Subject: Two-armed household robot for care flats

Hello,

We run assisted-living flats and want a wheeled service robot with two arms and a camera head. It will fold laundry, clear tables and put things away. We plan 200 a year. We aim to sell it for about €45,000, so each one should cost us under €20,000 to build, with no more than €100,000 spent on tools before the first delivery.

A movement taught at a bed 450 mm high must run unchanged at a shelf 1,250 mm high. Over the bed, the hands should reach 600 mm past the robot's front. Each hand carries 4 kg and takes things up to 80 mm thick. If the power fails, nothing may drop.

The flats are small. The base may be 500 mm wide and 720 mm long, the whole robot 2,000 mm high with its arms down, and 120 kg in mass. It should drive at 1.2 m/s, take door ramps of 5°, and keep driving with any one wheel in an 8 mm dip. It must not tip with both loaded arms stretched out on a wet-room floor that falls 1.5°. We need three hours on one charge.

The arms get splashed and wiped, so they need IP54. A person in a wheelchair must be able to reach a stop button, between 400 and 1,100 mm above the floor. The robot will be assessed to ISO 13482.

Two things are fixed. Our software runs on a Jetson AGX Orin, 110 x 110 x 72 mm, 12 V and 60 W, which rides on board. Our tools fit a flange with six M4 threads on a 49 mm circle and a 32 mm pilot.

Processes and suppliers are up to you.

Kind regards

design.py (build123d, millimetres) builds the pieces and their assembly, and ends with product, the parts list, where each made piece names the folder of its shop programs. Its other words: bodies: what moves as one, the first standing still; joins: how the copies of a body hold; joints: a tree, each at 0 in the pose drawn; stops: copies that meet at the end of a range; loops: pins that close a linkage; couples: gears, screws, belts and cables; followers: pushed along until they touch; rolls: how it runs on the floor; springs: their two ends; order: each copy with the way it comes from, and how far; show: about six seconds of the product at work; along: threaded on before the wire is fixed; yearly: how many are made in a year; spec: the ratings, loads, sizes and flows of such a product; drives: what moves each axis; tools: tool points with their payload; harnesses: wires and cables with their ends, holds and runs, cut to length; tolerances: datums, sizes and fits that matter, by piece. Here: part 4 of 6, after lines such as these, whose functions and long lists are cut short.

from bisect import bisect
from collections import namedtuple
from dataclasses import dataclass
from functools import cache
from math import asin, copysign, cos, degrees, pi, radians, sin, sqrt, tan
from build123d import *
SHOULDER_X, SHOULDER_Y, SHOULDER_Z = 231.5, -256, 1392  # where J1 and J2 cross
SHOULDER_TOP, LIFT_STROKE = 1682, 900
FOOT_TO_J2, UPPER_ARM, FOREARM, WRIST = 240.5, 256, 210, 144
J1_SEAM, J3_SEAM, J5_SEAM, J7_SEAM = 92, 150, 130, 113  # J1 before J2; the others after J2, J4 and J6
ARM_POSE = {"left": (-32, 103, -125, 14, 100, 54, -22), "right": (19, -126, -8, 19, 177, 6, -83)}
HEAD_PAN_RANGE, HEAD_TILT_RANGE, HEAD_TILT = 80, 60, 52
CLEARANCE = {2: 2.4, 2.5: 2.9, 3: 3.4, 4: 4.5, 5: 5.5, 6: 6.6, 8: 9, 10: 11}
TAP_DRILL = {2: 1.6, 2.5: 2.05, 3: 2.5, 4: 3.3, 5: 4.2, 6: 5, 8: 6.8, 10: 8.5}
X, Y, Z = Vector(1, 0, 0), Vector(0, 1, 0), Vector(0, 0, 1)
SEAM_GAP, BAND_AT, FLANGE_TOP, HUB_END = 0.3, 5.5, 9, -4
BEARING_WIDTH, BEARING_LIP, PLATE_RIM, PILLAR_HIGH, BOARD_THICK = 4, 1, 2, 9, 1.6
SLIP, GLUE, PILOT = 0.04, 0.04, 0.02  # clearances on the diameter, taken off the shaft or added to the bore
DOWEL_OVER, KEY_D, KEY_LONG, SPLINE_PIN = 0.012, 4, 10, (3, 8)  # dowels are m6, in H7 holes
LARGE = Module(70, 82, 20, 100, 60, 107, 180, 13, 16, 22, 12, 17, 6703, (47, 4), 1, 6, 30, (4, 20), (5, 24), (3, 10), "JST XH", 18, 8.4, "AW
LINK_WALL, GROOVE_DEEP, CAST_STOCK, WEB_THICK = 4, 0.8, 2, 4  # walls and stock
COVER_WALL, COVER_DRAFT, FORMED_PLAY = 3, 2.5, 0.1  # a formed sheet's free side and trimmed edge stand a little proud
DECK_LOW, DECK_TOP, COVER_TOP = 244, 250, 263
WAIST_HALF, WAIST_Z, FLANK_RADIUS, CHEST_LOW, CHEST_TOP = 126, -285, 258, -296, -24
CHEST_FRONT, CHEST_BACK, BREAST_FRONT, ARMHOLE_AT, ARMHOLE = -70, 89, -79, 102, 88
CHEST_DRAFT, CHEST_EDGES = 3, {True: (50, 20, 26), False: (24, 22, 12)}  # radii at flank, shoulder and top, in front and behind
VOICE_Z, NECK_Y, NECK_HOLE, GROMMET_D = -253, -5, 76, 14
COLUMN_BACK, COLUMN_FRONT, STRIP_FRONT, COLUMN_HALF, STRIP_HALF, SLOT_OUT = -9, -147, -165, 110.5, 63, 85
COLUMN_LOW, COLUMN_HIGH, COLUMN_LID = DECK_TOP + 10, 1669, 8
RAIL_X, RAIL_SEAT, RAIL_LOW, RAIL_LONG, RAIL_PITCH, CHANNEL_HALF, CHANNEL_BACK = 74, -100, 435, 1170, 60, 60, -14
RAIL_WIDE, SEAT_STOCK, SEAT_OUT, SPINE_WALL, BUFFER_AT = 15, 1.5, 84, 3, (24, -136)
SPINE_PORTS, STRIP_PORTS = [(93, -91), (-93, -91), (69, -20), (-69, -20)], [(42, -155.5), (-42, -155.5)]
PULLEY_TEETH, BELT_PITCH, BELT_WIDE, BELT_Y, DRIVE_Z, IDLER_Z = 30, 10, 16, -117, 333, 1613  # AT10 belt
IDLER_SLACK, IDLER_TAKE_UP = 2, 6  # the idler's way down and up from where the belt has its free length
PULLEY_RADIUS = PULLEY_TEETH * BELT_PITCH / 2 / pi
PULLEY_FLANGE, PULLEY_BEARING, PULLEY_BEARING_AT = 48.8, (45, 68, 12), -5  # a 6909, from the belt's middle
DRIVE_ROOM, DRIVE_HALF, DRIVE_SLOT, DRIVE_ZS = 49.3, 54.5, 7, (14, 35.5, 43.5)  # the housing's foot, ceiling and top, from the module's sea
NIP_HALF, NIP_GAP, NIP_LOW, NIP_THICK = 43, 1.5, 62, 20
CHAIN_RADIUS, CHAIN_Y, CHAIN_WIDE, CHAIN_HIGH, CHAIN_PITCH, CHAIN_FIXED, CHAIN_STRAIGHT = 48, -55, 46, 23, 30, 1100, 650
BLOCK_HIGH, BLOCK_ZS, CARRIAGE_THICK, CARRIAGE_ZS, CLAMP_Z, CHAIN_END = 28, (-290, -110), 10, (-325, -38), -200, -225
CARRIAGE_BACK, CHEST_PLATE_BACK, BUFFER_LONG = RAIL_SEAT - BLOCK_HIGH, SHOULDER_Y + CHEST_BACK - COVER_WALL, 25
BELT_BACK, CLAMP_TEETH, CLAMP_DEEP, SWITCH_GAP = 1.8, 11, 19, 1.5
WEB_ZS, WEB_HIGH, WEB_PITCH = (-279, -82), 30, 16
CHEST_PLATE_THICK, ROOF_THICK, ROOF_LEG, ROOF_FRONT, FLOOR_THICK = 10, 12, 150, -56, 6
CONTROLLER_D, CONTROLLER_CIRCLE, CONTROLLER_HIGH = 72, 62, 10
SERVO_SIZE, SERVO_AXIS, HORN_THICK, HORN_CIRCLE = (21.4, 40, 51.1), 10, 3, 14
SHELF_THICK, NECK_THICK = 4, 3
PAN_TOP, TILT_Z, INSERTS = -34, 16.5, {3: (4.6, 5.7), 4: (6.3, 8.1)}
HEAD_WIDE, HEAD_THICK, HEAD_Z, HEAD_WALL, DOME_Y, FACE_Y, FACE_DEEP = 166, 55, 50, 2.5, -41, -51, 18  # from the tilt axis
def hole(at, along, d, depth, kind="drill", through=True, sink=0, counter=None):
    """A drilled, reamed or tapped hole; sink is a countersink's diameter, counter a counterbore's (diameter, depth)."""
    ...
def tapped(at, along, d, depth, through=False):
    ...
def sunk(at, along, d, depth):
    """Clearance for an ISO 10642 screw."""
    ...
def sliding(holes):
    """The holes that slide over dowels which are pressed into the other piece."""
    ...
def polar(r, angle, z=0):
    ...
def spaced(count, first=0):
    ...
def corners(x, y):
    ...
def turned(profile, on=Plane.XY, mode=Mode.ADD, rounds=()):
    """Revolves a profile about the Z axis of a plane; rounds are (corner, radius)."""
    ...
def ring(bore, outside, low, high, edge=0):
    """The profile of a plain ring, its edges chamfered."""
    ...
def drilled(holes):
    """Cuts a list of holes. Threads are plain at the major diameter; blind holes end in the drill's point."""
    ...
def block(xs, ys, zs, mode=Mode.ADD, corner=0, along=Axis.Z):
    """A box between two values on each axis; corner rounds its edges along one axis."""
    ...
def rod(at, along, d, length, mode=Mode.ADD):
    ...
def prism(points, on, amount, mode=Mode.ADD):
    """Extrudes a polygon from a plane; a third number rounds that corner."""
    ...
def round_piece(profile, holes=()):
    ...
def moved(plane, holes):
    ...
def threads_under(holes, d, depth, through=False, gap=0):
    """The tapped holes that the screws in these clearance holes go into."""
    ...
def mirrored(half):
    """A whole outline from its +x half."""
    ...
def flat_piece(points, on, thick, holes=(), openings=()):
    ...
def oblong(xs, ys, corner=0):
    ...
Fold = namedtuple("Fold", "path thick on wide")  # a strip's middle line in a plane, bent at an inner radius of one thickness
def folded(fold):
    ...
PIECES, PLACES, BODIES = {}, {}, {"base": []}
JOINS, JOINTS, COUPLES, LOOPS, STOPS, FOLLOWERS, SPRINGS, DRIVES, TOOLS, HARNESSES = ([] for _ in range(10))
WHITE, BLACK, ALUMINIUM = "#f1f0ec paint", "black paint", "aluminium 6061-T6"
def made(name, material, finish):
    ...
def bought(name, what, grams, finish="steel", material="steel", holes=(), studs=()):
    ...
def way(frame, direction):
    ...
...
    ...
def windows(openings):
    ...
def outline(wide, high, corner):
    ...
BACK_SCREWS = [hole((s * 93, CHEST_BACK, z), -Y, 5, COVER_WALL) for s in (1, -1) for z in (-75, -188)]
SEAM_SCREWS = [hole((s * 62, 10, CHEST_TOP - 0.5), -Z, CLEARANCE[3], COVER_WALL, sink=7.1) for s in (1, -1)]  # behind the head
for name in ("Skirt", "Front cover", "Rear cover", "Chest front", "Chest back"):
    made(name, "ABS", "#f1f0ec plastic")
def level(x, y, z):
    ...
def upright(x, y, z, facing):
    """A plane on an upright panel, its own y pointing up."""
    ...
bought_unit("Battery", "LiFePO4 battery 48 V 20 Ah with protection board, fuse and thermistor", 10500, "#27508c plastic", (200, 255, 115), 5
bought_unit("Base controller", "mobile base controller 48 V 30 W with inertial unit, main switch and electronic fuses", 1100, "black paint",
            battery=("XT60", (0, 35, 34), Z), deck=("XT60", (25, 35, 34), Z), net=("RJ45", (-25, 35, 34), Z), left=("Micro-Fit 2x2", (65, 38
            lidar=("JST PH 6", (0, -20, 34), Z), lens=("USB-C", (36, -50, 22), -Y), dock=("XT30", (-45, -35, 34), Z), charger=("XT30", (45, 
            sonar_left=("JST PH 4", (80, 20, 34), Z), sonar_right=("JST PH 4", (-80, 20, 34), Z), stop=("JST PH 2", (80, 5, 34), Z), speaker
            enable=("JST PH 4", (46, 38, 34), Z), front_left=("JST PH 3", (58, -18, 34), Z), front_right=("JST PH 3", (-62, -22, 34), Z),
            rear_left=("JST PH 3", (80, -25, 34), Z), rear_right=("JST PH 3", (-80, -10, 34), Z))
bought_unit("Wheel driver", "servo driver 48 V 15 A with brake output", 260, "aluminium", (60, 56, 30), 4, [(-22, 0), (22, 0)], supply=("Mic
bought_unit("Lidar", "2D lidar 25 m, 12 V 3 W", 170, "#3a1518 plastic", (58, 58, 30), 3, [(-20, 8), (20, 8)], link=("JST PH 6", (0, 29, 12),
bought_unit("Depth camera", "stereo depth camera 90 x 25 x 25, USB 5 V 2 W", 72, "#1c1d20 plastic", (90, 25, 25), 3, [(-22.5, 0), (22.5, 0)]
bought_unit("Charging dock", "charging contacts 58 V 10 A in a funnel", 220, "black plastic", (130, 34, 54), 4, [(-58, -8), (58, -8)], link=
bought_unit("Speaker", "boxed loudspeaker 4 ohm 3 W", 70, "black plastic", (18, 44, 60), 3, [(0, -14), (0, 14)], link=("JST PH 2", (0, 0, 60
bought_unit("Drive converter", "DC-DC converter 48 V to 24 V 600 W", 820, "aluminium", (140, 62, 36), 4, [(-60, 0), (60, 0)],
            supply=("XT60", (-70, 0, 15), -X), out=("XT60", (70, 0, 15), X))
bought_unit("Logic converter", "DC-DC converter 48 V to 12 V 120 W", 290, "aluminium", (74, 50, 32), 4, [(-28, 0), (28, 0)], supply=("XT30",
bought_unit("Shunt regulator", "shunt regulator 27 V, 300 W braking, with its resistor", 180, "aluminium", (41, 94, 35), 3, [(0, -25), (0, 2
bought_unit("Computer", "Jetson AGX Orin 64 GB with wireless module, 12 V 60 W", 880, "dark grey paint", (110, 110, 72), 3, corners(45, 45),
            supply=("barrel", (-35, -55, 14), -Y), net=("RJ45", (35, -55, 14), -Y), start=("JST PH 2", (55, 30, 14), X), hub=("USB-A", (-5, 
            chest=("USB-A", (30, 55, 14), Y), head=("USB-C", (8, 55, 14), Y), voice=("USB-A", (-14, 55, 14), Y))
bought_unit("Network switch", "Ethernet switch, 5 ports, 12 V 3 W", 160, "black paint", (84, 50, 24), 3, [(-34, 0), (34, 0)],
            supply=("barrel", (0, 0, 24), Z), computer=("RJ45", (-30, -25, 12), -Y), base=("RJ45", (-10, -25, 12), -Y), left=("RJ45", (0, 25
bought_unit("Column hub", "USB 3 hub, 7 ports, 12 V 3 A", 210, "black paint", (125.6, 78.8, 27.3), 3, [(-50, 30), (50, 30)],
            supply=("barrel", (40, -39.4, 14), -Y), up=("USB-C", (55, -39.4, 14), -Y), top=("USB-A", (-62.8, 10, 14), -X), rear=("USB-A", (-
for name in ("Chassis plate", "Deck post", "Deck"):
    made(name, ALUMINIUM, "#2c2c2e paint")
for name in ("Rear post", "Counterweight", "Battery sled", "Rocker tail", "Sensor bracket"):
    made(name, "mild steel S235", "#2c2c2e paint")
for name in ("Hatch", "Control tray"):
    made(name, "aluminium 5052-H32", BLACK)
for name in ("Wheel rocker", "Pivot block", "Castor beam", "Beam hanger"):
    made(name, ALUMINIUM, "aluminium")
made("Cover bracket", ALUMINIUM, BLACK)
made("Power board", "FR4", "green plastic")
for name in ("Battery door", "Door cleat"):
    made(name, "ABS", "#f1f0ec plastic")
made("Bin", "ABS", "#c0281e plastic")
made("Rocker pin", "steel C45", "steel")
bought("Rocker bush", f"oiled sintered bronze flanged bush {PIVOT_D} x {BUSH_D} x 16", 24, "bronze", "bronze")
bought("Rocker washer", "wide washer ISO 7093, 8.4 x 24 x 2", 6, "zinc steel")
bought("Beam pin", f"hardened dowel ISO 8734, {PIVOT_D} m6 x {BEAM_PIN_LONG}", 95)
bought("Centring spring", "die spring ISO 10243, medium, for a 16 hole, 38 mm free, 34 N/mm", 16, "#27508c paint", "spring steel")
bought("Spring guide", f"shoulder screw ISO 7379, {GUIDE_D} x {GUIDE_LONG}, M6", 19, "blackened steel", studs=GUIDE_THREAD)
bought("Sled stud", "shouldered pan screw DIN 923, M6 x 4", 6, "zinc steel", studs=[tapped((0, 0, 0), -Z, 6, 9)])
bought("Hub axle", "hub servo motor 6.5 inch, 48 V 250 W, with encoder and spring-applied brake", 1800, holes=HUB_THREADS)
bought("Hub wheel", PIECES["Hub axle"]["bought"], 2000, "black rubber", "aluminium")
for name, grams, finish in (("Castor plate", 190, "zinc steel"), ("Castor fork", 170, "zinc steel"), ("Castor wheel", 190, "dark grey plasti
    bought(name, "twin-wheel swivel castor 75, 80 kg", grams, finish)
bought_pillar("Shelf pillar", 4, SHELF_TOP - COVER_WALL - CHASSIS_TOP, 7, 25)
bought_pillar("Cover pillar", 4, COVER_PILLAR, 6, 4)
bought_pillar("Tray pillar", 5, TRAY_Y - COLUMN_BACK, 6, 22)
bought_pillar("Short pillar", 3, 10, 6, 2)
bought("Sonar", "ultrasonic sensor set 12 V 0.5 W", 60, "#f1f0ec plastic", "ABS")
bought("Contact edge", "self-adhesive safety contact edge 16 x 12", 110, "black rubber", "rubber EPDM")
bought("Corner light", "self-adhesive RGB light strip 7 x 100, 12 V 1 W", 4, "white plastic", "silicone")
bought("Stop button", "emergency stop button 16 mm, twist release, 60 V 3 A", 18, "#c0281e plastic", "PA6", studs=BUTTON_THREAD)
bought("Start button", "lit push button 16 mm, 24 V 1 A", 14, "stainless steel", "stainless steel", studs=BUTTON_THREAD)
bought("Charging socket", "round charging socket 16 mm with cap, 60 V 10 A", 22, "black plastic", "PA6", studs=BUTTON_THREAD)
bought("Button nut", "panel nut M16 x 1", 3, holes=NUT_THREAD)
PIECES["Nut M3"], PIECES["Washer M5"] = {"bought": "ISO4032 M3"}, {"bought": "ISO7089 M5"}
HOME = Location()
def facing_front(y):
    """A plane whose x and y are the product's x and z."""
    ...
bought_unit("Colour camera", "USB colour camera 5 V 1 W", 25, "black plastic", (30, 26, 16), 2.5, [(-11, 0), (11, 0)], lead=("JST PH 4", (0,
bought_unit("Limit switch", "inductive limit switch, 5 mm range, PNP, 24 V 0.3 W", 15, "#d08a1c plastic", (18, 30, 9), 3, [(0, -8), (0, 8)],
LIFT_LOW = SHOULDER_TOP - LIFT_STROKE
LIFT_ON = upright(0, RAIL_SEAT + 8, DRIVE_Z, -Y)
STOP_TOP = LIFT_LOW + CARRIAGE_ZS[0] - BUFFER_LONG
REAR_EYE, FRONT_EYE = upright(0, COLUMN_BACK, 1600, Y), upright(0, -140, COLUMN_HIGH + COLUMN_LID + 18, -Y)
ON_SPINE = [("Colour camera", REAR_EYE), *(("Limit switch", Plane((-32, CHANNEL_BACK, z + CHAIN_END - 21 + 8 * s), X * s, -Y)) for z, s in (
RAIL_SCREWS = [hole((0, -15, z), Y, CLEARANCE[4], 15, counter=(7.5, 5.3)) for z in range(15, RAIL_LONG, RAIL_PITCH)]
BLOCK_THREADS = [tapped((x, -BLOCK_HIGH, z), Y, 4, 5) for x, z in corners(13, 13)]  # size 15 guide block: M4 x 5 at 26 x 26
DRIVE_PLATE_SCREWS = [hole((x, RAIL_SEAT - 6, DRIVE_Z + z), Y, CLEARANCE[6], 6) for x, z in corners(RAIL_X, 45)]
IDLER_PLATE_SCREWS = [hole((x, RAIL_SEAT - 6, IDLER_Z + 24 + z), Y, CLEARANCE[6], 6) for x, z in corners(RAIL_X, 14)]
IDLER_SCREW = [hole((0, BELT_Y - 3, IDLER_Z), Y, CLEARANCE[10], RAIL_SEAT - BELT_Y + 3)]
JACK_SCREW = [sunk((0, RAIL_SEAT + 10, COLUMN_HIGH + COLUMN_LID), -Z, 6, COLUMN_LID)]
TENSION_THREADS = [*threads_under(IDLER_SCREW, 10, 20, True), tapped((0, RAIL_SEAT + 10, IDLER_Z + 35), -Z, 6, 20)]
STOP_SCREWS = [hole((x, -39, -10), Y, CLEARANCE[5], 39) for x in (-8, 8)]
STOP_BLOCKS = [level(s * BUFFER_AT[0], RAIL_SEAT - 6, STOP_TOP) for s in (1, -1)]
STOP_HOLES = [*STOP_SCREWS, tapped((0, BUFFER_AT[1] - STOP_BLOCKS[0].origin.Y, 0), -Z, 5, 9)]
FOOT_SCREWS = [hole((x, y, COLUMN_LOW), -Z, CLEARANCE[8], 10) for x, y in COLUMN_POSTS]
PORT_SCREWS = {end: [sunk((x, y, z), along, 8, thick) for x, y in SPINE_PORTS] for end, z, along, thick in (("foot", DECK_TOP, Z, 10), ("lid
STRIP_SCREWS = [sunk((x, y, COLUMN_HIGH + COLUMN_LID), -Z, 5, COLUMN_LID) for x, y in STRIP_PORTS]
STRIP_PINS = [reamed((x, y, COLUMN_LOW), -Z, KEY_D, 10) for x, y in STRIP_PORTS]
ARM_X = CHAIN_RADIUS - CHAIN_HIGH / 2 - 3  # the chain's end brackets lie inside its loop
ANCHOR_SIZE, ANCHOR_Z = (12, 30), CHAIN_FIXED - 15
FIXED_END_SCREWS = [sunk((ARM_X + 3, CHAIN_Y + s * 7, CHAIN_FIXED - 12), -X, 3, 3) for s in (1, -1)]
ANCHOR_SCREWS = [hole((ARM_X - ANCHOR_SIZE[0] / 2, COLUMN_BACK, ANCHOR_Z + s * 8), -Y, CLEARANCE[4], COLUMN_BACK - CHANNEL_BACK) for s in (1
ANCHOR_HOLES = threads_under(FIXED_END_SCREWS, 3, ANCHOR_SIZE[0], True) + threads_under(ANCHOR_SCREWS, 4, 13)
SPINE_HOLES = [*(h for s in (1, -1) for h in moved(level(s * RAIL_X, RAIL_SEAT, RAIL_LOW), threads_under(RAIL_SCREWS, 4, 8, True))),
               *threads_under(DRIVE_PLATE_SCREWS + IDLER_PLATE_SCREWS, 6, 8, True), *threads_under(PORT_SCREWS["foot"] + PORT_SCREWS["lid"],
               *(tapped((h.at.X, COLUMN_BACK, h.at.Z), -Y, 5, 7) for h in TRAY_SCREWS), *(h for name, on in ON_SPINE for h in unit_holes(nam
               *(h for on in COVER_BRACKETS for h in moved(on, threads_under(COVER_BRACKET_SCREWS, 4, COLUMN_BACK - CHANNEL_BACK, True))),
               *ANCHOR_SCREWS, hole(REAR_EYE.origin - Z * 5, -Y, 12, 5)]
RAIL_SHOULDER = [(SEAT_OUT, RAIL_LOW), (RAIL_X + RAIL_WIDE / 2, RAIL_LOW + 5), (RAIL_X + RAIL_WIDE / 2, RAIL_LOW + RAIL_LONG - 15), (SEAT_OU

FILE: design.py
SPINE_WINDOWS = [(outline(90, 90, 20), upright(0, COLUMN_BACK + 1, DRIVE_Z, -Y), 7), (outline(104, 70, 15), upright(0, COLUMN_BACK + 1, 662, -Y), 7)]
MOUNT_PROFILE = [(LARGE.collar_room / 2, 8, 0.5), (55, 8, 0.5), (55, 1, 0.5), (LARGE.skin / 2 - GROOVE_DEEP, 1), (LARGE.skin / 2 - GROOVE_DEEP, -14, 0.5), (LARGE.d / 2, -14, 0.5), *COLLAR_SEAT]
MOUNT_SCREWS = [hole(polar(49, a, 1), Z, CLEARANCE[5], 7) for a in spaced(4, 45)]
DRIVE_HOUSING_SCREWS = [hole((x, y, DRIVE_ZS[2]), -Z, CLEARANCE[6], DRIVE_ZS[2] - DRIVE_ZS[0]) for x, y in corners(32, 46)]
NIP_SCREWS = [sunk((s * 12, RAIL_SEAT - 6 - NIP_THICK, IDLER_Z - NIP_LOW + 6.5), Y, 4, NIP_THICK) for s in (1, -1)]
DRIVE_PLATE_HOLES = [*DRIVE_PLATE_SCREWS, *moved(LIFT_ON, [*threads_under(MOUNT_SCREWS, 5, 6, True), *threads_under(DRIVE_HOUSING_SCREWS, 6, 6, True), hole((0, 0, 8), Z, LARGE.d + 4, 6)]),
                     *(h for on in STOP_BLOCKS for h in moved(on, threads_under(STOP_SCREWS, 5, 6, True)))]
PULLEY_SCREWS = [hole(h.at + Z * 6, -Z, CLEARANCE[4], 6) for h in output_threads(LARGE)]
PULLEY_KEY_WAYS = sliding(face_keys(LARGE, 6))  # the screws' grip carries the torque, and the chest's weight keeps it one way round

EYE_FOLD = Fold([(-139, FRONT_EYE.origin.Z + 13), (-139, COLUMN_HIGH + COLUMN_LID + 1), (-116, COLUMN_HIGH + COLUMN_LID + 1)], 2, Plane.YZ.offset(-16), 32)
EYE_SCREWS = [hole((s * 10, -123, COLUMN_HIGH + COLUMN_LID + 2), -Z, CLEARANCE[3], 2) for s in (1, -1)]
EYE_HOLES = [*EYE_SCREWS, *unit_holes("Colour camera", FRONT_EYE, 2), hole(FRONT_EYE.origin - Z * 5, Y, 12, 2)]
COLUMN_FOOT_HOLES = FOOT_SCREWS + PORT_SCREWS["foot"] + STRIP_PINS
LID_HOLES = [*JACK_SCREW, *PORT_SCREWS["lid"], *STRIP_SCREWS, *threads_under(EYE_SCREWS, 3, COLUMN_LID, True),
             *(tapped((s * BUFFER_AT[0], BUFFER_AT[1], COLUMN_HIGH), Z, 5, COLUMN_LID, True) for s in (1, -1)), hole((-16, CHANNEL_BACK - 7, COLUMN_HIGH), Z, 12, COLUMN_LID)]
CARRIAGE_FRONT = CARRIAGE_BACK - CARRIAGE_THICK
WEB_LONG = CARRIAGE_FRONT - CHEST_PLATE_BACK
BLOCK_SCREWS = [hole((s * RAIL_X + h.at.X, CARRIAGE_FRONT, z + h.at.Z), Y, CLEARANCE[4], CARRIAGE_THICK) for s in (1, -1) for z in BLOCK_ZS for h in BLOCK_THREADS]
WEB_HOLES = [hole((0, 0, s * WEB_PITCH / 2), Y, CLEARANCE[5], WEB_LONG) for s in (1, -1)]
WEBS = [level(s * RAIL_X, CHEST_PLATE_BACK, z) for s in (1, -1) for z in WEB_ZS]
CLAMP_ON, CLAMP_HALF = level(-PULLEY_RADIUS, CARRIAGE_BACK, CLAMP_Z), CLAMP_TEETH * BELT_PITCH / 2 + 1
CLAMP_SCREWS, BACKING_SCREWS = ([hole((x, -CARRIAGE_THICK, z), Y, CLEARANCE[5], CARRIAGE_THICK) for z in zs] for x, zs in ((13, (-14, 15, 44)), (-7, (-35, 35))))
CHAIN_SIDES = (CHAIN_Y - CHAIN_WIDE / 2, CHAIN_Y + CHAIN_WIDE / 2)
CHAIN_FOLD = Fold([(0, CARRIAGE_BACK + 1.5), (1.5 - ARM_X, CARRIAGE_BACK + 1.5), (1.5 - ARM_X, CHANNEL_BACK - UNITS["Limit switch"].size[2] - SWITCH_GAP)], 3, Plane.XY.offset(CHAIN_END - 40), 38)
CHAIN_ARM_SCREWS = [hole((x, CARRIAGE_FRONT, CHAIN_END - 21), Y, CLEARANCE[3], CARRIAGE_THICK) for x in (-6, -18)]
CHAIN_SCREWS = [sunk((-ARM_X - 3, CHAIN_Y + s * 7, CHAIN_END - 12), X, 3, 3) for s in (1, -1)]
CHAIN_ARM_HOLES = [*threads_under(CHAIN_SCREWS + CHAIN_ARM_SCREWS, 3, 3, True), *(hole((-ARM_X, CHAIN_Y + s * 7, CHAIN_END - 32), X, 6, 3) for s in (1, -1))]
CARRIAGE_HOLES = [*BLOCK_SCREWS, *moved(CLAMP_ON, CLAMP_SCREWS + BACKING_SCREWS), *CHAIN_ARM_SCREWS, *(h for on in WEBS for h in moved(on, threads_under(WEB_HOLES, 5, CARRIAGE_THICK, True)))]
CLAMP_HOLES, BACKING_HOLES = threads_under(CLAMP_SCREWS, 5, 12), threads_under(BACKING_SCREWS, 5, 12)


def column_outline():
    return [(96, COLUMN_FRONT, 6), (COLUMN_HALF, COLUMN_BACK, 24)]


@cache
def spine_section():
    """A channel, open to the front, between two boxes that carry the rails. As extruded, the rails' seats have stock on them."""
    wall = CHANNEL_HALF + SPINE_WALL
    with BuildPart() as slab:
        prism(mirrored([(CHANNEL_HALF, CHANNEL_BACK, 3), (CHANNEL_HALF, RAIL_SEAT - SEAT_STOCK), (SEAT_OUT, RAIL_SEAT - SEAT_STOCK), (SEAT_OUT, RAIL_SEAT + 1), (97.9, RAIL_SEAT + 1, 1),
                        (93.3, COLUMN_FRONT + SPINE_WALL, 2), (SLOT_OUT, COLUMN_FRONT + SPINE_WALL), (SLOT_OUT, COLUMN_FRONT), *column_outline()]), Plane.XY, 1)
        box = [(wall, RAIL_SEAT + 8, 2), (85, RAIL_SEAT + 8, 2), (85, -83, 6), (99.7, -83, 2), (107, CHANNEL_BACK, 19), (77, CHANNEL_BACK, 2), (77, -27, 6), (wall, -27, 2)]
        for s in (1, -1):
            prism([(s * x, y, r) for x, y, r in box], Plane.XY, 1, Mode.SUBTRACT)
        for port in SPINE_PORTS:
            rod(port, Z, TAP_DRILL[8], 1, Mode.SUBTRACT)
    return slab.faces().sort_by(Axis.Z)[0]


def make_column_spine():
    """Both seats are milled in one set-up. The left rail is pushed against a shoulder; the right one is set parallel by the carriage."""
    with BuildPart() as piece:
        extrude(Pos(0, 0, COLUMN_LOW) * spine_section(), COLUMN_HIGH - COLUMN_LOW, dir=Z)
        block((-SLOT_OUT, SLOT_OUT), (RAIL_SEAT - SEAT_STOCK, RAIL_SEAT), (COLUMN_LOW, COLUMN_HIGH), Mode.SUBTRACT)
        prism(RAIL_SHOULDER, facing_front(RAIL_SEAT), SEAT_STOCK)
        windows(SPINE_WINDOWS)
        drilled(SPINE_HOLES)
    return piece.part


@cache
def strip_section():
    with BuildSketch() as section:
        for inset, mode in ((0, Mode.ADD), (2.5, Mode.SUBTRACT)):
            half, edge = STRIP_HALF - inset, STRIP_FRONT + 8 + inset
            with BuildLine():
                ThreePointArc((-half, edge), (0, STRIP_FRONT + inset), (half, edge))
                Polyline((half, edge), (half, COLUMN_FRONT - 2), (-half, COLUMN_FRONT - 2), (-half, edge))
            make_face(mode=mode)
        with Locations(STRIP_PORTS):
            Circle(5.5)
            Circle(TAP_DRILL[5] / 2, mode=Mode.SUBTRACT)
        fillet([v for v in section.vertices() if 3 < abs(abs(v.X) - STRIP_PORTS[0][0]) < 5.4], 1.5)
        fillet([v for v in section.vertices() if abs(v.X) > STRIP_HALF - 1 and v.Y < COLUMN_FRONT - 5], 3)
    return section.face()


STRIP_HOLES = threads_under(STRIP_SCREWS, 5, 14)


def make_front_strip():
    with BuildPart() as piece:
        extrude(Pos(0, 0, COLUMN_LOW) * strip_section(), COLUMN_HIGH - COLUMN_LOW, dir=Z)
        drilled(STRIP_HOLES)
    return piece.part


def make_column_foot():
    return flat_piece(oblong((-138, 138), (STRIP_FRONT - 3, -7), 12), Plane.XY.offset(DECK_TOP), COLUMN_LOW - DECK_TOP, COLUMN_FOOT_HOLES)


def make_column_lid():
    return flat_piece(mirrored([(52, STRIP_FRONT, 40), *column_outline()]), Plane.XY.offset(COLUMN_HIGH), COLUMN_LID, LID_HOLES)


def rail_outline(play=0):
    half = RAIL_WIDE / 2 + play
    return mirrored([(half, 0), (half, -7), (half - 1.5, -8.5), (half - 1.5, -10), (half, -11.5), (half, -15 - play)])


def make_guide_rail():
    return flat_piece(rail_outline(), Plane.XY, RAIL_LONG, RAIL_SCREWS)


def make_guide_block():
    return flat_piece(oblong((-17, 17), (-BLOCK_HIGH, -4.3), 1), Plane.XY.offset(-30.5), 61, BLOCK_THREADS, [rail_outline(0.03)])


def make_stop_block():
    """The buffers stand behind the front strip, where no finger gets between them and the carriage."""
    return flat_piece(oblong((-15, 15), (STOP_SCREWS[0].at.Y, 0)), Plane.XY.offset(-20), 20, STOP_HOLES)


def make_buffer():
    return round_piece([(0, BUFFER_LONG), (8, BUFFER_LONG, 1.5), (8, 0), (2.5, 0), (2.5, -8), (0, -8)])


def make_lift_mount():
    return round_piece(MOUNT_PROFILE, MOUNT_SCREWS + rim_holes(LARGE, -BAND_AT))


def make_drive_plate():
    return flat_piece(mirrored([(SEAT_OUT, DRIVE_Z - 60, 5), (SEAT_OUT, DRIVE_Z + 60, 5), (44, STOP_TOP, 5)]), facing_front(RAIL_SEAT), 6, DRIVE_PLATE_HOLES)


IDLER_HOLES = [hole((0, RAIL_SEAT - 6, IDLER_Z), Y, CLEARANCE[10], 6), *threads_under(NIP_SCREWS, 4, 6, True)]


def make_idler_plate():
    """Its slots let it be drawn up to tension the belt."""
    slots = [oblong((h.at.X - 3.3, h.at.X + 3.3), (h.at.Z - h.d / 2 - IDLER_TAKE_UP, h.at.Z + h.d / 2 + IDLER_SLACK), 3.2) for h in IDLER_PLATE_SCREWS]
    return flat_piece(mirrored([(20, IDLER_Z - NIP_LOW, 5), (20, IDLER_Z - 24, 8), (60, IDLER_Z - 5), (84, IDLER_Z - 5, 3), (84, IDLER_Z + 50, 3)]), facing_front(RAIL_SEAT), 6, IDLER_HOLES, slots)


def make_nip_guard():
    """Fills both wedges between belt and idler, and moves with the idler."""
    with BuildPart() as piece:
        with BuildSketch(upright(0, RAIL_SEAT - 6, IDLER_Z, -Y)) as plan:
            Polygon(*oblong((-NIP_HALF, NIP_HALF), (-NIP_LOW, -29)), align=None)
            fillet(plan.vertices().group_by(Axis.Y)[0], 1)
            Circle(PULLEY_FLANGE + NIP_GAP, mode=Mode.SUBTRACT)
        extrude(amount=NIP_THICK)
        drilled(NIP_SCREWS)
    return piece.part


def make_tension_block():
    """The nut of the idler's screw. The jack screw in the lid draws it up until each strand has 1,200 N: the free strand then sounds at 44 Hz.
    With the carriage lowest the short strand sheds 93% of the load, so it stays taut up to 1,290 N; the tight one has 1,730 N at most at the rated force."""
    return flat_piece(oblong((-12.5, 12.5), (RAIL_SEAT, RAIL_SEAT + 20)), Plane.XY.offset(IDLER_Z - 15), 50, TENSION_THREADS)


def pulley_rim():
    """A flanged AT10 rim, its middle on z = 0."""
    tip, half = PULLEY_RADIUS - BELT_BACK / 2, BELT_WIDE / 2 + 0.5
    turned([(36, half + 1), (PULLEY_FLANGE, half + 1), (PULLEY_FLANGE, half), (tip, half), (tip, -half), (PULLEY_FLANGE, -half), (PULLEY_FLANGE, -half - 1), (36, -half - 1)])
    with BuildSketch(Plane.XY.offset(-half)) as gaps:
        with PolarLocations(tip, PULLEY_TEETH):
            Polygon((-2.5, -2.6), (0.5, -4), (0.5, 4), (-2.5, 2.6), align=None)
    extrude(gaps.sketch, 2 * half, mode=Mode.SUBTRACT)


PULLEY_AT = LIFT_ON.origin.Y - BELT_Y


def make_drive_pulley():
    seat, bore = FLANGE_TOP - PULLEY_AT, PULLEY_BEARING[1] / 2 - 0.01
    with BuildPart() as piece:
        pulley_rim()
        turned([(bore, 9.5, 0.5), (36.5, 9.5), (36.5, -9), (35, -9), (35, seat, 0.5), (8, seat), (8, seat + 6), (32.4, seat + 6), (32.4, PULLEY_BEARING_AT), (bore, PULLEY_BEARING_AT)])
        drilled(moved(Plane.XY.offset(-PULLEY_AT), PULLEY_SCREWS + PULLEY_KEY_WAYS))
    return piece.part


def pulley_bearing_ring(outer):
    bore, outside, wide = PULLEY_BEARING
    race = (bore + outside) / 2
    return round_piece(ring(race, outside, 0, wide, 0.6) if outer else ring(bore, race - 0.06, 0, wide, 0.6))


STUB_D, STUB_SHOULDER, STUB_END = PULLEY_BEARING[0] - PILOT, PULLEY_BEARING[0] + 5, PULLEY_AT + PULLEY_BEARING_AT
DRIVE_HOUSING_PLAN = mirrored([(37, -DRIVE_HALF, 6), (DRIVE_HALF, -20, 30), (DRIVE_HALF, DRIVE_HALF, 2)])
DRIVE_HOUSING_HOLES = [hole((x, y, DRIVE_ZS[0]), Z, d, DRIVE_ZS[2] - DRIVE_ZS[0]) for x, y, d in [(0, 0, 25), *((h.at.X, h.at.Y, h.d) for h in DRIVE_HOUSING_SCREWS)]]


def make_drive_housing():
    """Closed round the drive pulley but for the belt's two slots. Its wall is 0.65 off the belt's back, so no tooth can ride out, and its stub takes the belt's pull off the gear's bearing.
    It centres itself by the stub, and is screwed down before the belt is tensioned."""
    (foot, ceiling, top), shoulder_at = DRIVE_ZS, STUB_END + PULLEY_BEARING[2] + 0.3
    with BuildPart() as piece:
        prism(DRIVE_HOUSING_PLAN, Plane.XY.offset(foot), top - foot)
        rod((0, 0, foot), Z, 2 * DRIVE_ROOM, ceiling - foot, Mode.SUBTRACT)
        for s in (1, -1):
            block((s * (DRIVE_ROOM - DRIVE_SLOT), s * DRIVE_ROOM), (0, DRIVE_HALF), (foot, ceiling), Mode.SUBTRACT)
        turned([(0, ceiling), (STUB_SHOULDER / 2, ceiling), (STUB_SHOULDER / 2, shoulder_at), (STUB_D / 2, shoulder_at), (STUB_D / 2, STUB_END, 0.5), (0, STUB_END)])
        drilled(DRIVE_HOUSING_HOLES)
    return piece.part


def make_idler_pulley():
    with BuildPart() as piece:
        pulley_rim()
        turned(ring(30.06, 73, -5, 5))
    return piece.part


def make_idler_hub():
    return round_piece([(10, 7), (17, 7), (17, 5.05), (15, 5.05), (15, -5.05), (17, -5.05), (17, -11), (5.5, -11), (5.5, 3), (10, 3)])


def make_lift_belt():
    """The belt's back and cords; its teeth are left off"""
    with BuildPart() as piece:
        with BuildSketch(facing_front(BELT_Y)):
            with Locations((0, (DRIVE_Z + IDLER_Z) / 2)):
                SlotCenterToCenter(IDLER_Z - DRIVE_Z, 2 * PULLEY_RADIUS + BELT_BACK, rotation=90)
                SlotCenterToCenter(IDLER_Z - DRIVE_Z, 2 * PULLEY_RADIUS - BELT_BACK, rotation=90, mode=Mode.SUBTRACT)
        extrude(amount=BELT_WIDE / 2, both=True)
    return piece.part


def make_belt_clamp():
    """Its grooves take the teeth of the AT10 belt. The lower end is narrow, beside the chain arm."""
    face, low, high, waist = BELT_BACK / 2, -CLAMP_HALF, CLAMP_HALF, CHAIN_END - CLAMP_Z
    grooves = [(face + x, (k - CLAMP_TEETH // 2) * BELT_PITCH + z, *r) for k in range(CLAMP_TEETH) for x, z, *r in ((0, -3.8), (3.8, -2, 2.1), (3.8, 2, 2.1), (0, 3.8))]
    return flat_piece([(face, low), *grooves, (face, high), (face + 20, high), (face + 20, waist), (face + 10, waist, 3), (face + 10, low)], Plane.XZ, -CLAMP_DEEP, CLAMP_HOLES)


def make_belt_backing():
    """Pushed up to the belt's back before its screws are tightened, it keeps the teeth in the clamp."""
    return flat_piece(oblong((-BELT_BACK / 2 - 12, -BELT_BACK / 2), (0, 20)), Plane.XY.offset(-CLAMP_HALF), 2 * CLAMP_HALF, BACKING_HOLES)


def make_carriage():
    """Notched on one side, where the cables come through."""
    low, high = CARRIAGE_ZS
    return flat_piece([(-91, low, 3), (91, low, 3), (91, -264), (14, -264, 8), (14, -200, 8), (91, -200), (91, high, 3), (-91, high, 3)], facing_front(CARRIAGE_BACK), CARRIAGE_THICK, CARRIAGE_HOLES,
                      [oblong((-40, 40), (-135, -60), 12)])


def make_chest_web():
    return flat_piece(oblong((-6, 6), (0, WEB_LONG)), Plane.XY.offset(-WEB_HIGH / 2), WEB_HIGH, WEB_HOLES)


def make_chain_arm():
    """Carries the chain's moving end; its tip trips the limit switches."""
    with BuildPart() as piece:
        folded(CHAIN_FOLD)
        drilled(CHAIN_ARM_HOLES)
    return piece.part


def make_energy_chain():
    """A standing U with the bracket of its fixed end. Its links are drawn as one piece"""
    ends = {1: CHAIN_FIXED, -1: SHOULDER_Z + CHAIN_END}
    bend = (CHAIN_STRAIGHT + sum(ends.values())) / 2
    with BuildPart() as piece:
        with BuildLine(facing_front(CHAIN_Y)) as path:
            Line((CHAIN_RADIUS, ends[1]), (CHAIN_RADIUS, bend))
            CenterArc((0, bend), CHAIN_RADIUS, 0, 180)
            Line((-CHAIN_RADIUS, bend), (-CHAIN_RADIUS, ends[-1]))
        with BuildSketch(level(CHAIN_RADIUS, CHAIN_Y, CHAIN_FIXED)):
            Rectangle(CHAIN_HIGH, CHAIN_WIDE)
            Rectangle(CHAIN_HIGH - 5, CHAIN_WIDE - 8, mode=Mode.SUBTRACT)
        sweep(path=path.line)
        block((ARM_X, ARM_X + 3), CHAIN_SIDES, (CHAIN_FIXED - 22, CHAIN_FIXED + 5))
        for s, end in ends.items():
            for z in range(end + 12, round(bend) - 17, CHAIN_PITCH):
                block((s * 30, s * 70), (CHAIN_SIDES[0] + 4, CHAIN_SIDES[1] - 4), (z, z + 17), Mode.SUBTRACT)
        drilled(FIXED_END_SCREWS)
    return piece.part


def make_chain_bracket():
    return flat_piece(oblong(CHAIN_SIDES, (CHAIN_END - 22, CHAIN_END + 5)), Plane.YZ.offset(-ARM_X - 3), 3, CHAIN_SCREWS)


def make_chain_anchor():
    thick, high = ANCHOR_SIZE
    return flat_piece(oblong((ARM_X - thick, ARM_X), (CHAIN_SIDES[0], CHANNEL_BACK)), Plane.XY.offset(ANCHOR_Z - high / 2), high, ANCHOR_HOLES)


def make_eye_bracket():
    with BuildPart() as piece:
        folded(EYE_FOLD)
        drilled(EYE_HOLES)
    return piece.part


for name in ("Column spine", "Front strip"):
    made(name, "aluminium 6063-T6", WHITE)
for name in ("Column foot", "Stop block", "Lift mount", "Drive housing", "Belt clamp", "Belt backing", "Tension block", "Carriage", "Chest web", "Chain anchor"):
    made(name, ALUMINIUM, "aluminium")
for name in ("Drive plate", "Idler plate", "Chain arm"):
    made(name, "mild steel S235", "zinc steel")
made("Column lid", ALUMINIUM, WHITE)
made("Nip guard", "acetal (POM)", "black plastic")
made("Eye bracket", "aluminium 5052-H32", WHITE)
bought("Guide rail", f"profile rail for ball guides, size 15, {RAIL_LONG} long", 1700, "blackened steel")
bought("Guide block", "linear ball guide block, size 15, interchangeable", 180, holes=BLOCK_THREADS)
bought("Buffer", "rubber buffer 16 x 25 with M5 stud", 9, "black rubber", "rubber NR", studs=[tapped((0, 0, 0), -Z, 5, 8)])
bought("Drive pulley", f"timing pulley AT10, {PULLEY_TEETH} teeth, flange mounting", 240, "aluminium", "aluminium")  # bored and drilled to order
bought("Pulley outer ring", "ball bearing 6909-2RS", 75)
bought("Pulley inner ring", PIECES["Pulley outer ring"]["bought"], 55)
bought("Idler pulley", f"idler pulley AT10, {PULLEY_TEETH} teeth, on ball bearings", 230, "aluminium", "aluminium")
bought("Idler hub", PIECES["Idler pulley"]["bought"], 90)
bought("Energy chain", "energy chain 18 x 38, bend radius 48, with end brackets", 260, "black plastic", "PA6-GF30")
bought("Chain bracket", PIECES["Energy chain"]["bought"], 4, "black plastic", "PA6-GF30")
bought("Lift belt", f"endless steel-cord timing belt 16 AT10 x {2 * (IDLER_Z - DRIVE_Z) + PULLEY_TEETH * BELT_PITCH}", 270, "black rubber", "TPU")
CARRIAGE = Pos(0, 0, SHOULDER_Z)

def column(order):
    """Builds the column aside and bolts it down. Gives the lift's module."""
    steps, drive, buffers, fixed = [], [], [], LIFT_ON.location
    fit(steps, "Column spine", HOME, "base")
    for name, on in ON_SPINE:
        mount(steps, name, HOME, on, "base", COLUMN_BACK - CHANNEL_BACK)
    for s in (1, -1):
        rail = Pos(s * RAIL_X, RAIL_SEAT, RAIL_LOW)
        fit(steps, "Guide rail", rail, "base", -Y)
        fasten(steps, "ISO4762 M4x16", rail, RAIL_SCREWS, "base")
    fit(drive, "Lift mount", fixed, "base")
    module = joint_module(drive, "lift pulley", LARGE, fixed, fixed, "base", "lift pulley", in_arm=False)
    step(drive, ["@lift pulley"], -Y, 100)
    pinned(drive, "Key pin", fixed, key_holes(LARGE, -BAND_AT), "base", ["Lift mount-1", module["Bearing housing"]], 0.1)
    fasten(drive, "ISO10642 M{}x{}".format(*LARGE.side_screw), fixed, side_holes(LARGE, -BAND_AT), "base")
    fit(drive, "Drive plate", HOME, "base", -Y)
    fasten(drive, "ISO4762 M5x12", fixed, MOUNT_SCREWS, "base")
    pulley = fit(drive, "Drive pulley", fixed * Pos(0, 0, PULLEY_AT), "lift pulley")
    pinned(drive, "Key pin", fixed, face_keys(LARGE, 6), "lift pulley", [module["Output flange"]], 1)
    fasten(drive, "ISO4762 M4x12", fixed, PULLEY_SCREWS, "lift pulley")
    rings = [put(name, fixed * Pos(0, 0, STUB_END), body) for name, body in (("Pulley outer ring", "lift pulley"), ("Pulley inner ring", "base"))]
    step(drive, rings, -Y, 30)
    JOINS.append([rings[0], pulley, "press"])
    for on in STOP_BLOCKS:
        fit(drive, "Stop block", on.location, "base", -Y)
        fasten(drive, "ISO4762 M5x45", on.location, STOP_SCREWS, "base")
        buffers.append(fit(drive, "Buffer", on.location * Pos(STOP_HOLES[-1].at), "base", Z, 15))
    group(steps, "lift drive", drive, -Y, 160)
    fasten(steps, "ISO4762 M6x16", HOME, DRIVE_PLATE_SCREWS, "base")
    chain, slide, on_belt = [], [], CARRIAGE * CLAMP_ON.location
    carriage = fit(slide, "Carriage", CARRIAGE, "chest")
    step(slide, [put("Guide block", CARRIAGE * Pos(s * RAIL_X, RAIL_SEAT, z), "chest") for s in (1, -1) for z in BLOCK_ZS], Y, 20)
    fasten(slide, "ISO4762 M4x14", CARRIAGE, BLOCK_SCREWS, "chest")
    fit(slide, "Belt backing", on_belt, "chest", Y)
    fasten(slide, "ISO4762 M5x20", on_belt, BACKING_SCREWS, "chest")
    group(steps, "carriage", slide, Z, 620)
    fit(chain, "Chain arm", CARRIAGE, "chest")
    step(chain, [put("Energy chain", HOME, "base"), put("Chain bracket", CARRIAGE, "chest")], Y, 80)
    fasten(chain, "ISO10642 M3x6", CARRIAGE, CHAIN_SCREWS, "chest")
    fit(chain, "Chain anchor", HOME, "base", Y)
    fasten(chain, "ISO10642 M3x12", HOME, FIXED_END_SCREWS, "base")
    group(steps, "chain", chain, Z, 620)
    fasten(steps, "ISO7380 M4x16", HOME, ANCHOR_SCREWS, "base")
    fit(steps, "Idler plate", HOME, "base", -Y)
    fasten(steps, "ISO4762 M6x16", HOME, IDLER_PLATE_SCREWS, "base")
    fit(steps, "Tension block", HOME, "base", Z, 90)
    top = upright(0, BELT_Y, IDLER_Z, -Y).location
    idler = put("Idler pulley", top, "idler")
    step(steps, [put("Idler hub", top, "base"), idler], -Y, 60)
    fasten(steps, "ISO7380 M10x35", HOME, IDLER_SCREW, "base")
    fit(steps, "Nip guard", HOME, "base", -Y)
    fasten(steps, "ISO10642 M4x25", HOME, NIP_SCREWS, "base")
    belt = put("Lift belt", HOME, "base")
    steps.append({"put": [belt], "in_place": "wound"})  # with the carriage pushed up off the chain arm: fed doubled behind it, then over the arm's free end and both pulleys, while the idler is loose
    fit(steps, "Drive housing", fixed, "base")
    fasten(steps, "ISO4762 M6x35", fixed, DRIVE_HOUSING_SCREWS, "base")
    fasten(steps, "ISO4762 M3x14", CARRIAGE, CHAIN_ARM_SCREWS, "chest")  # only now do carriage, chain and spine close a ring through the belt's loop
    clamp = put("Belt clamp", on_belt, "chest")
    steps.append({"put": [clamp], "path": [[0, 0, 230], [0, -80, 0]]})  # it is set on the belt, and rides down with it
    fasten(steps, "ISO4762 M5x20", on_belt, CLAMP_SCREWS, "chest")
    fit(steps, "Column foot", HOME, "base", -Z)
    fasten(steps, "ISO10642 M8x30", HOME, PORT_SCREWS["foot"], "base")
    pinned(steps, "Key pin", HOME, STRIP_PINS, "base", ["Column foot-1"], -KEY_LONG / 2)
    steps.append({"put": [put("Front strip", HOME, "base")], "path": [[0, 0, KEY_LONG], [0, -60, 0]]})
    lid = []
    fit(lid, "Column lid", HOME, "base")
    buffers += [fit(lid, "Buffer", Pos(s * BUFFER_AT[0], BUFFER_AT[1], COLUMN_HIGH) * Rot(180, 0, 0), "base", Z, 15) for s in (1, -1)]
    group(steps, "column lid", lid, Z, 60)
    fasten(steps, "ISO10642 M8x30", HOME, PORT_SCREWS["lid"], "base")
    fasten(steps, "ISO10642 M5x20", HOME, STRIP_SCREWS, "base")
    fasten(steps, "ISO10642 M6x40", HOME, JACK_SCREW, "base")
    fit(steps, "Eye bracket", HOME, "base")
    fasten(steps, "ISO4762 M3x8", HOME, EYE_SCREWS, "base")
    mount(steps, "Colour camera", HOME, FRONT_EYE, "base", EYE_FOLD.thick)
    group(order, "column", steps, Z, 40)
    fasten(order, "ISO4762 M8x30", HOME, FOOT_SCREWS, "base")

    span = [LIFT_LOW - SHOULDER_Z, SHOULDER_TOP - SHOULDER_Z]
    JOINTS.append({"name": "lift", "type": "slide", "on": "base", "moves": "chest", "at": [0, RAIL_SEAT - 10, SHOULDER_Z + CLAMP_Z], "axis": [0, 0, 1], "range": span})
    STOPS.extend({"joint": "lift", "at": end, "between": [carriage, buffer]} for end, buffer in zip(span, buffers[::2]))
    hinge("lift pulley", "base", "lift pulley", fixed)
    hinge("idler", "base", "idler", top)
    COUPLES.insert(0, {"follows": "lift pulley", "drive": "lift", "ratio": -360 / (PULLEY_TEETH * BELT_PITCH), "between": [pulley, clamp], "belt": belt})
    COUPLES.append({"follows": "idler", "drive": "lift pulley", "between": [idler, pulley], "belt": belt})
    DRIVES.append({"joint": "lift", "by": [module["Stator"], module["Rotor"]], "rated": 1250, "peak": 2000, "speed": 150, "brake": True})  # the peak is the belt's
    return module


# ================================================================ chest frame, neck and head
PLATE_BACK = CHEST_BACK - COVER_WALL
PLATE_FRONT = PLATE_BACK - CHEST_PLATE_THICK
RIDGE_Z = SHOULDER_X - FOOT_TO_J2 * sqrt(2)
ROOF_FACES = [Plane(Pos(0, -SHOULDER_Y, -SHOULDER_Z) * shoulder(side) * Pos(0, 0, -FOOT_TO_J2)) for side in ARM_POSE]
CONTROLLER_FIXINGS = [polar(CONTROLLER_CIRCLE / 2, a) for a in spaced(3, 90)]
ROOF_SCREWS = [hole((x, PLATE_BACK, RIDGE_Z - abs(x) - ROOF_THICK / sqrt(2)), -Y, CLEARANCE[6], CHEST_PLATE_THICK, sink=13.6) for x in (-92, -50, 0, 50, 92)]
ROOF_HOLES = [*threads_under(ROOF_SCREWS, 6, 14), *(h for on in ROOF_FACES for h in moved(on, [
    hole((0, 0, 0), -Z, 50, ROOF_THICK), hole((copysign(50, -on.origin.X), 56, 0), -Z, 24, ROOF_THICK),
    *(tapped((h.at.X, h.at.Y, 0), -Z, 5, ROOF_THICK, True) for h in FOOT_BOLTS), *(tapped(p, -Z, 3, 7) for p in CONTROLLER_FIXINGS)]))]
CHEST_BOLTS = [hole((on.origin.X, PLATE_FRONT, on.origin.Z + h.at.Z), Y, CLEARANCE[5], CHEST_PLATE_THICK) for on in WEBS for h in WEB_HOLES]
FLOOR_TOP = CHEST_LOW - 0.5
FLOOR_SCREWS = [hole((s * 40, PLATE_BACK - CHEST_PLATE_THICK / 2, FLOOR_TOP - FLOOR_THICK), Z, CLEARANCE[4], FLOOR_THICK) for s in (1, 0, -1)]
CLEATS = [level(s * 52, CHEST_FRONT + COVER_WALL, FLOOR_TOP) for s in (1, -1)]
CLEAT_THREAD = [tapped((0, 9, 0), Z, 4, 12)]
SEAM_THREAD = [tapped((0, SEAM_SCREWS[0].at.Y, CHEST_TOP - 16), Z, 3, 13, True)]
CLEAT_SCREWS = [hole(h.at - Z * FLOOR_THICK, Z, CLEARANCE[4], FLOOR_THICK) for on in CLEATS for h in moved(on, CLEAT_THREAD)]
bought_unit("Chest hub", "USB 3 hub with servo bus adapter, 12 V 2 A", 90, "black paint", (36, 70, 26), 3, [(0, -26), (0, 26)],
            up=("USB-C", (18, 10, 16), X), supply=("JST PH 2", (18, 27, 16), X), left=("USB-A", (6, -22, 26), Z), right=("USB-A", (-6, -6, 26), Z), servos=("JST PH 3", (0, 20, 26), Z))
bought_unit("Voice module", "USB voice module with microphones and loudspeaker, 5 V 3 W", 80, "black plastic", (48, 20, 66), 3, [(-16, 0), (16, 0)], usb=("USB-C", (10, 10, 45), Y))
ON_FLOOR = [("Chest hub", level(-72, 10, FLOOR_TOP)), ("Voice module", level(0, -55, FLOOR_TOP))]
FLOOR_HOLES = [*FLOOR_SCREWS, *CLEAT_SCREWS, *(h for name, on in ON_FLOOR for h in unit_holes(name, on, FLOOR_THICK))]
# A servo's axis is its z, through its middle; its case reaches along +y.
SERVO_HALF, SERVO_END = SERVO_SIZE[2] / 2, SERVO_SIZE[1] - SERVO_AXIS
SERVO_END_THREADS = [tapped((0, SERVO_END, z), -Y, 3, 6) for z in (-14, 14)]
SERVO_SIDE_THREADS = [tapped((SERVO_SIZE[0] / 2, 18, z), -X, 3, 6) for z in (-14, 14)]
HORN_THREADS = [tapped(polar(HORN_CIRCLE / 2, a, s * SERVO_HALF), Z * -s, 2, HORN_THICK - 0.1, True) for s in (1, -1) for a in spaced(4, 45)]
PAN_SERVO, TILT_SERVO = level(0, NECK_Y, PAN_TOP - SERVO_HALF), Plane((0, 0, 0), Y, -X)


def screws_into(threads, thick):
    return [hole(h.at - h.along * thick, h.along, CLEARANCE[h.d], thick) for h in threads]


SHELF_YS = (NECK_Y + SERVO_END + SHELF_THICK / 2, PLATE_FRONT - SHELF_THICK / 2)
SHELF_FOLD = Fold([(-10, SHELF_YS[0]), (22, SHELF_YS[0]), (22, SHELF_YS[1]), (52, SHELF_YS[1])], SHELF_THICK, Plane.XY.offset(PAN_SERVO.origin.Z - 20), 40)
SHELF_BOLTS = [hole((43, PLATE_FRONT - SHELF_THICK, PAN_SERVO.origin.Z + z), Y, CLEARANCE[4], SHELF_THICK) for z in (-11, 11)]
PAN_SCREWS, TILT_SCREWS = moved(PAN_SERVO, screws_into(SERVO_END_THREADS, SHELF_THICK)), moved(TILT_SERVO, screws_into(SERVO_SIDE_THREADS, NECK_THICK))
NECK_KNEE = ((SERVO_SIZE[0] + NECK_THICK) / 2, PAN_TOP - TILT_Z + NECK_THICK / 2)
NECK_FOLD = Fold([(-11, NECK_KNEE[1]), NECK_KNEE, (NECK_KNEE[0], -8)], NECK_THICK, Plane.YZ.offset(-20), 40)
PAN_HORN_SCREWS = moved(level(0, 0, PAN_SERVO.origin.Z - TILT_Z), screws_into(HORN_THREADS[:4], NECK_THICK))
TILT_HORN_SCREWS = moved(TILT_SERVO, screws_into(HORN_THREADS, 2))
HEAD_LOW = HEAD_Z - HEAD_THICK / 2
YOKE_FOLD = Fold([(SERVO_HALF + 1, -11), (SERVO_HALF + 1, HEAD_LOW - 1), (-SERVO_HALF - 1, HEAD_LOW - 1), (-SERVO_HALF - 1, -11)], 2, facing_front(12), 24)
HEAD_SCREWS = [hole((x, 0, HEAD_LOW - 2), Z, CLEARANCE[4], 2) for x in (-13, 13)]
FACE_SCREWS = [hole((x, FACE_Y + 5, HEAD_LOW), Z, CLEARANCE[3], HEAD_WALL) for x in (-48, 48)]
HEAD_EYE = upright(0, FACE_Y - FACE_DEEP + 26, HEAD_Z, -Y)
STRAP_SCREWS = moved(HEAD_EYE, [hole((x, 0, -2), Z, CLEARANCE[3], 2) for x in (-55, 55)])
STRAP_HOLES = [*STRAP_SCREWS, *unit_holes("Depth camera", HEAD_EYE, 2), *moved(HEAD_EYE, [hole((36, 0, -2), Z, 16, 2)])]
CHEST_PLATE_HOLES = [*ROOF_SCREWS, *CHEST_BOLTS, *threads_under(BACK_SCREWS + SHELF_BOLTS, 4, CHEST_PLATE_THICK, True), *threads_under(FLOOR_SCREWS, 4, 11)]
SHELL_THREADS, FACE_THREADS = threads_under(HEAD_SCREWS, 4, 10, True), threads_under(STRAP_SCREWS, 3, 8) + threads_under(FACE_SCREWS, 3, 7.8, True, 0.2)


def insert_seats(threads):
    return [h._replace(d=INSERTS[h.d][0] + 0.2, kind="drill") for h in threads]


def make_insert_m3():
    return round_piece(ring(3, INSERTS[3][0], 0, INSERTS[3][1]))


def make_insert_m4():
    return round_piece(ring(4, INSERTS[4][0], 0, INSERTS[4][1]))


def make_chest_plate():
    half = [(97, FLOOR_TOP), (97, -240), (104, -215), (104, -70), (80, -38, 5)]
    return flat_piece(mirrored(half), facing_front(PLATE_BACK), CHEST_PLATE_THICK, CHEST_PLATE_HOLES, [oblong((RAIL_X - 22, RAIL_X + 9), (-266, -206), 4), oblong((-40, 30), (-270, -200), 12)])


def roof_section():
    leg, t = ROOF_LEG / sqrt(2), ROOF_THICK / sqrt(2)
    return [(0, RIDGE_Z), (-leg, RIDGE_Z - leg), (t - leg, RIDGE_Z - leg - t), (0, RIDGE_Z - 2 * t), (leg - t, RIDGE_Z - leg - t), (leg, RIDGE_Z - leg)]


def make_shoulder_angle():
    """A length of angle, ridge up; each leg carries an arm."""
    return flat_piece(roof_section(), facing_front(PLATE_FRONT), PLATE_FRONT - ROOF_FRONT, ROOF_HOLES)


def make_chest_floor():
    return flat_piece(mirrored([(WAIST_HALF - 2, CHEST_FRONT - 1, 49), (WAIST_HALF + 1.5, 0), (WAIST_HALF - 3, CHEST_BACK, 23)]), Plane.XY.offset(FLOOR_TOP - FLOOR_THICK), FLOOR_THICK, FLOOR_HOLES)


def make_shell_cleat():
    return flat_piece(oblong((-10, 10), (0, 18)), Plane.XY, 40, CLEAT_THREAD)


def make_seam_cleat():
    """Bonded under the top of the front shell."""
    ridge, fall, low = CHEST_TOP - COVER_WALL, tan(radians(CHEST_DRAFT)), SEAM_THREAD[0].at.Z
    return flat_piece([(-26, low), (18, low), (18, ridge - 18 * fall - FORMED_PLAY), (0, ridge), (-26, ridge - 26 * fall)], Plane.YZ.offset(-10), 20, SEAM_THREAD)


def make_arm_controller():
    return round_piece(ring(0, CONTROLLER_D, 0, BOARD_THICK), [*(hole(p, Z, 3.2, BOARD_THICK) for p in CONTROLLER_FIXINGS), *(hole((s * 5.715, 8.65, 0), Z, 3.25, BOARD_THICK) for s in (1, -1))])  # the RJ45 jack's pegs


def make_servo_case():
    with BuildPart() as piece:
        block((-SERVO_SIZE[0] / 2, SERVO_SIZE[0] / 2), (-SERVO_AXIS, SERVO_END), (HORN_THICK - SERVO_HALF, SERVO_HALF - HORN_THICK), corner=3)
        rod((0, 0, -SERVO_HALF), Z, 6.06, 2 * SERVO_HALF, Mode.SUBTRACT)
        for z in (-8, 8):
            block((-12, 4.5 - SERVO_SIZE[0] / 2), (15.9, 24.1), (z - 2.45, z + 2.45), Mode.SUBTRACT)  # JST PH sockets
        drilled(SERVO_END_THREADS + SERVO_SIDE_THREADS)
    return piece.part


def make_servo_horns():
    half = [(0, SERVO_HALF), (10, SERVO_HALF), (10, SERVO_HALF - HORN_THICK + 0.05), (3, SERVO_HALF - HORN_THICK + 0.05)]
    return round_piece([*half, *((r, -z) for r, z in reversed(half))], HORN_THREADS)


def make_neck_shelf():
    with BuildPart() as piece:
        folded(SHELF_FOLD)
        drilled(SHELF_BOLTS + PAN_SCREWS)
    return piece.part


def make_neck_bracket():
    with BuildPart() as piece:
        folded(NECK_FOLD)
        drilled(PAN_HORN_SCREWS + TILT_SCREWS)
    return piece.part


def make_head_yoke():
    with BuildPart() as piece:
        folded(YOKE_FOLD)
        fillet(piece.edges().filter_by(Axis.X).group_by(Axis.Z)[0], 9)
        drilled(TILT_HORN_SCREWS + HEAD_SCREWS)
    return piece.part


def head_section(y, inset):
    return upright(0, y, HEAD_Z, -Y) * outline(HEAD_WIDE - 2 * inset, HEAD_THICK - 2 * inset, HEAD_THICK / 2 - inset).face()


def make_head_shell():
    """Round behind, and open in front for the face."""
    with BuildPart() as piece:
        for inset, mode in ((0, Mode.ADD), (HEAD_WALL, Mode.SUBTRACT)):
            section = head_section(DOME_Y, inset)
            revolve(section.split(Plane.YZ), Axis((0, DOME_Y, 0), Z), 180, mode=mode)
            extrude(section, DOME_Y - FACE_Y, dir=-Y, mode=mode)
        for h in SHELL_THREADS:
            rod(h.at, Z, 11, h.depth)
        block((-8, 8), (-26, -15), (HEAD_LOW - 1, HEAD_LOW + 9), Mode.SUBTRACT, 4)  # the camera's cable
        drilled(insert_seats(SHELL_THREADS) + FACE_SCREWS)
    return piece.part


def make_head_face():
    front = FACE_Y - FACE_DEEP
    with BuildPart() as piece:
        loft([head_section(FACE_Y, 0), head_section(front, 3)])
        fillet(piece.edges().group_by(Axis.Y)[0], 4)
        extrude(head_section(FACE_Y, HEAD_WALL + 0.2), 9, dir=Y)
        chamfer(piece.edges().group_by(Axis.Y)[-1], 0.6)
        extrude(head_section(front + 3, 5.5), FACE_DEEP + 10, dir=Y, mode=Mode.SUBTRACT)
        windows([(outline(91, 26, 11.5), upright(0, front, HEAD_Z, Y), 3)])
        for h in STRAP_SCREWS:
            rod(h.at + h.along * 2, h.along, 9, 24)
        for h in FACE_SCREWS:
            block((h.at.X - 5, h.at.X + 5), (FACE_Y, FACE_Y + 8.4), (HEAD_LOW + 4, HEAD_LOW + 10.5))
        drilled(insert_seats(FACE_THREADS))
    return piece.part


def make_camera_strap():
    return flat_piece(oblong((-61, 61), (-12, 12), 5), HEAD_EYE.offset(-2), 2, STRAP_HOLES)


for name in ("Chest plate", "Shoulder angle"):
    made(name, ALUMINIUM, "aluminium")
made("Neck shelf", "mild steel S235", BLACK)
for name in ("Neck bracket", "Head yoke", "Camera strap"):
    made(name, "aluminium 5052-H32", BLACK)
made("Chest floor", "ABS", "black plastic")
for name in ("Shell cleat", "Seam cleat"):
    made(name, "ABS", "#f1f0ec plastic")
made("Arm controller", "FR4", "green plastic")
made("Head shell", "resin", "#f1f0ec plastic")
made("Head face", "resin", "black plastic")
for d, (outside, long) in INSERTS.items():
    bought(f"Insert M{d}", f"knurled threaded insert M{d} x {long}, {outside} across", round(0.0066 * (outside**2 - d**2) * long, 1), "brass", "brass", [tapped((0, 0, 0), Z, d, long)])
bought("Servo case", "serial bus servo 40 x 51.1 x 21.4, 12 V, 2 N m", 58, "black plastic", "aluminium", SERVO_END_THREADS + SERVO_SIDE_THREADS)

bought("Servo horns", PIECES["Servo case"]["bought"], 8, "aluminium", "aluminium", HORN_THREADS)
CHEST = Pos(0, SHOULDER_Y, SHOULDER_Z)
NECK = CHEST * Pos(0, NECK_Y, TILT_Z)
HEAD = NECK * Rot(HEAD_TILT, 0, 0)


def chest_frame(order):
    """The arms' feet are bolted on before the back shell covers their bolts. Gives the feet."""
    steps, feet = [], {}
    fit(steps, "Chest plate", CHEST, "chest")
    fit(steps, "Shoulder angle", CHEST, "chest", -Y)
    fasten(steps, "ISO10642 M6x20", CHEST, ROOF_SCREWS, "chest")
    for side, on in zip(ARM_POSE, ROOF_FACES):
        frame, foot = CHEST * on.location, shoulder(side) * Pos(0, 0, -J1_SEAM)
        step(steps, [put("Short pillar", frame * Pos(p), "chest") for p in CONTROLLER_FIXINGS], way(frame, Z), 20)
        fit(steps, "Arm controller", frame * Pos(0, 0, CONTROLLER_HIGH), "chest", Z, 30)
        fasten(steps, "ISO4762 M3x6", frame, [hole(p + Z * (CONTROLLER_HIGH + BOARD_THICK), -Z, 3.2, BOARD_THICK) for p in CONTROLLER_FIXINGS], "chest")
        feet[side] = fit(steps, "Arm foot", foot, "chest", Z, 80)
        fasten(steps, "ISO4762 M5x16", foot, FOOT_BOLTS, "chest")
    fit(steps, "Chest back", CHEST, "chest", Y, 110)
    fasten(steps, "ISO7380 M4x10", CHEST * Pos(0, FORMED_PLAY, 0), BACK_SCREWS, "chest")
    step(order, [put("Chest web", CARRIAGE * on.location, "chest") for on in WEBS], -Y, 40)
    group(order, "chest frame", steps, -Y, 40)
    fasten(order, "ISO4762 M5x50", CHEST, CHEST_BOLTS, "chest")
    return feet


def servo(order, joint, frame, turning, on, direction):
    parts = [put("Servo case", frame, on), put("Servo horns", turning, joint)]
    step(order, parts, direction, 30)
    DRIVES.append({"joint": joint, "by": parts, "rated": 0.65, "peak": 2, "speed": 18, "brake": False})  # the servo stalls at 2 N m, and gives a third of that without end


def neck_servos(order):
    steps = []
    fit(steps, "Neck shelf", CHEST, "chest")
    servo(steps, "head pan", CHEST * PAN_SERVO.location, CHEST * PAN_SERVO.location, "chest", -Y)
    fasten(steps, "ISO4762 M3x8", CHEST, PAN_SCREWS, "chest")
    group(order, "pan servo", steps, -Y, 120)
    fasten(order, "ISO4762 M4x12", CHEST, SHELF_BOLTS, "chest", 140)
    fit(order, "Neck bracket", NECK, "head pan")
    fasten(order, "ISO4762 M2x5", NECK, PAN_HORN_SCREWS, "head pan")
    servo(order, "head tilt", NECK * TILT_SERVO.location, HEAD * TILT_SERVO.location, "head pan", -Y)
    fasten(order, "ISO4762 M3x8", NECK, TILT_SCREWS, "head pan")
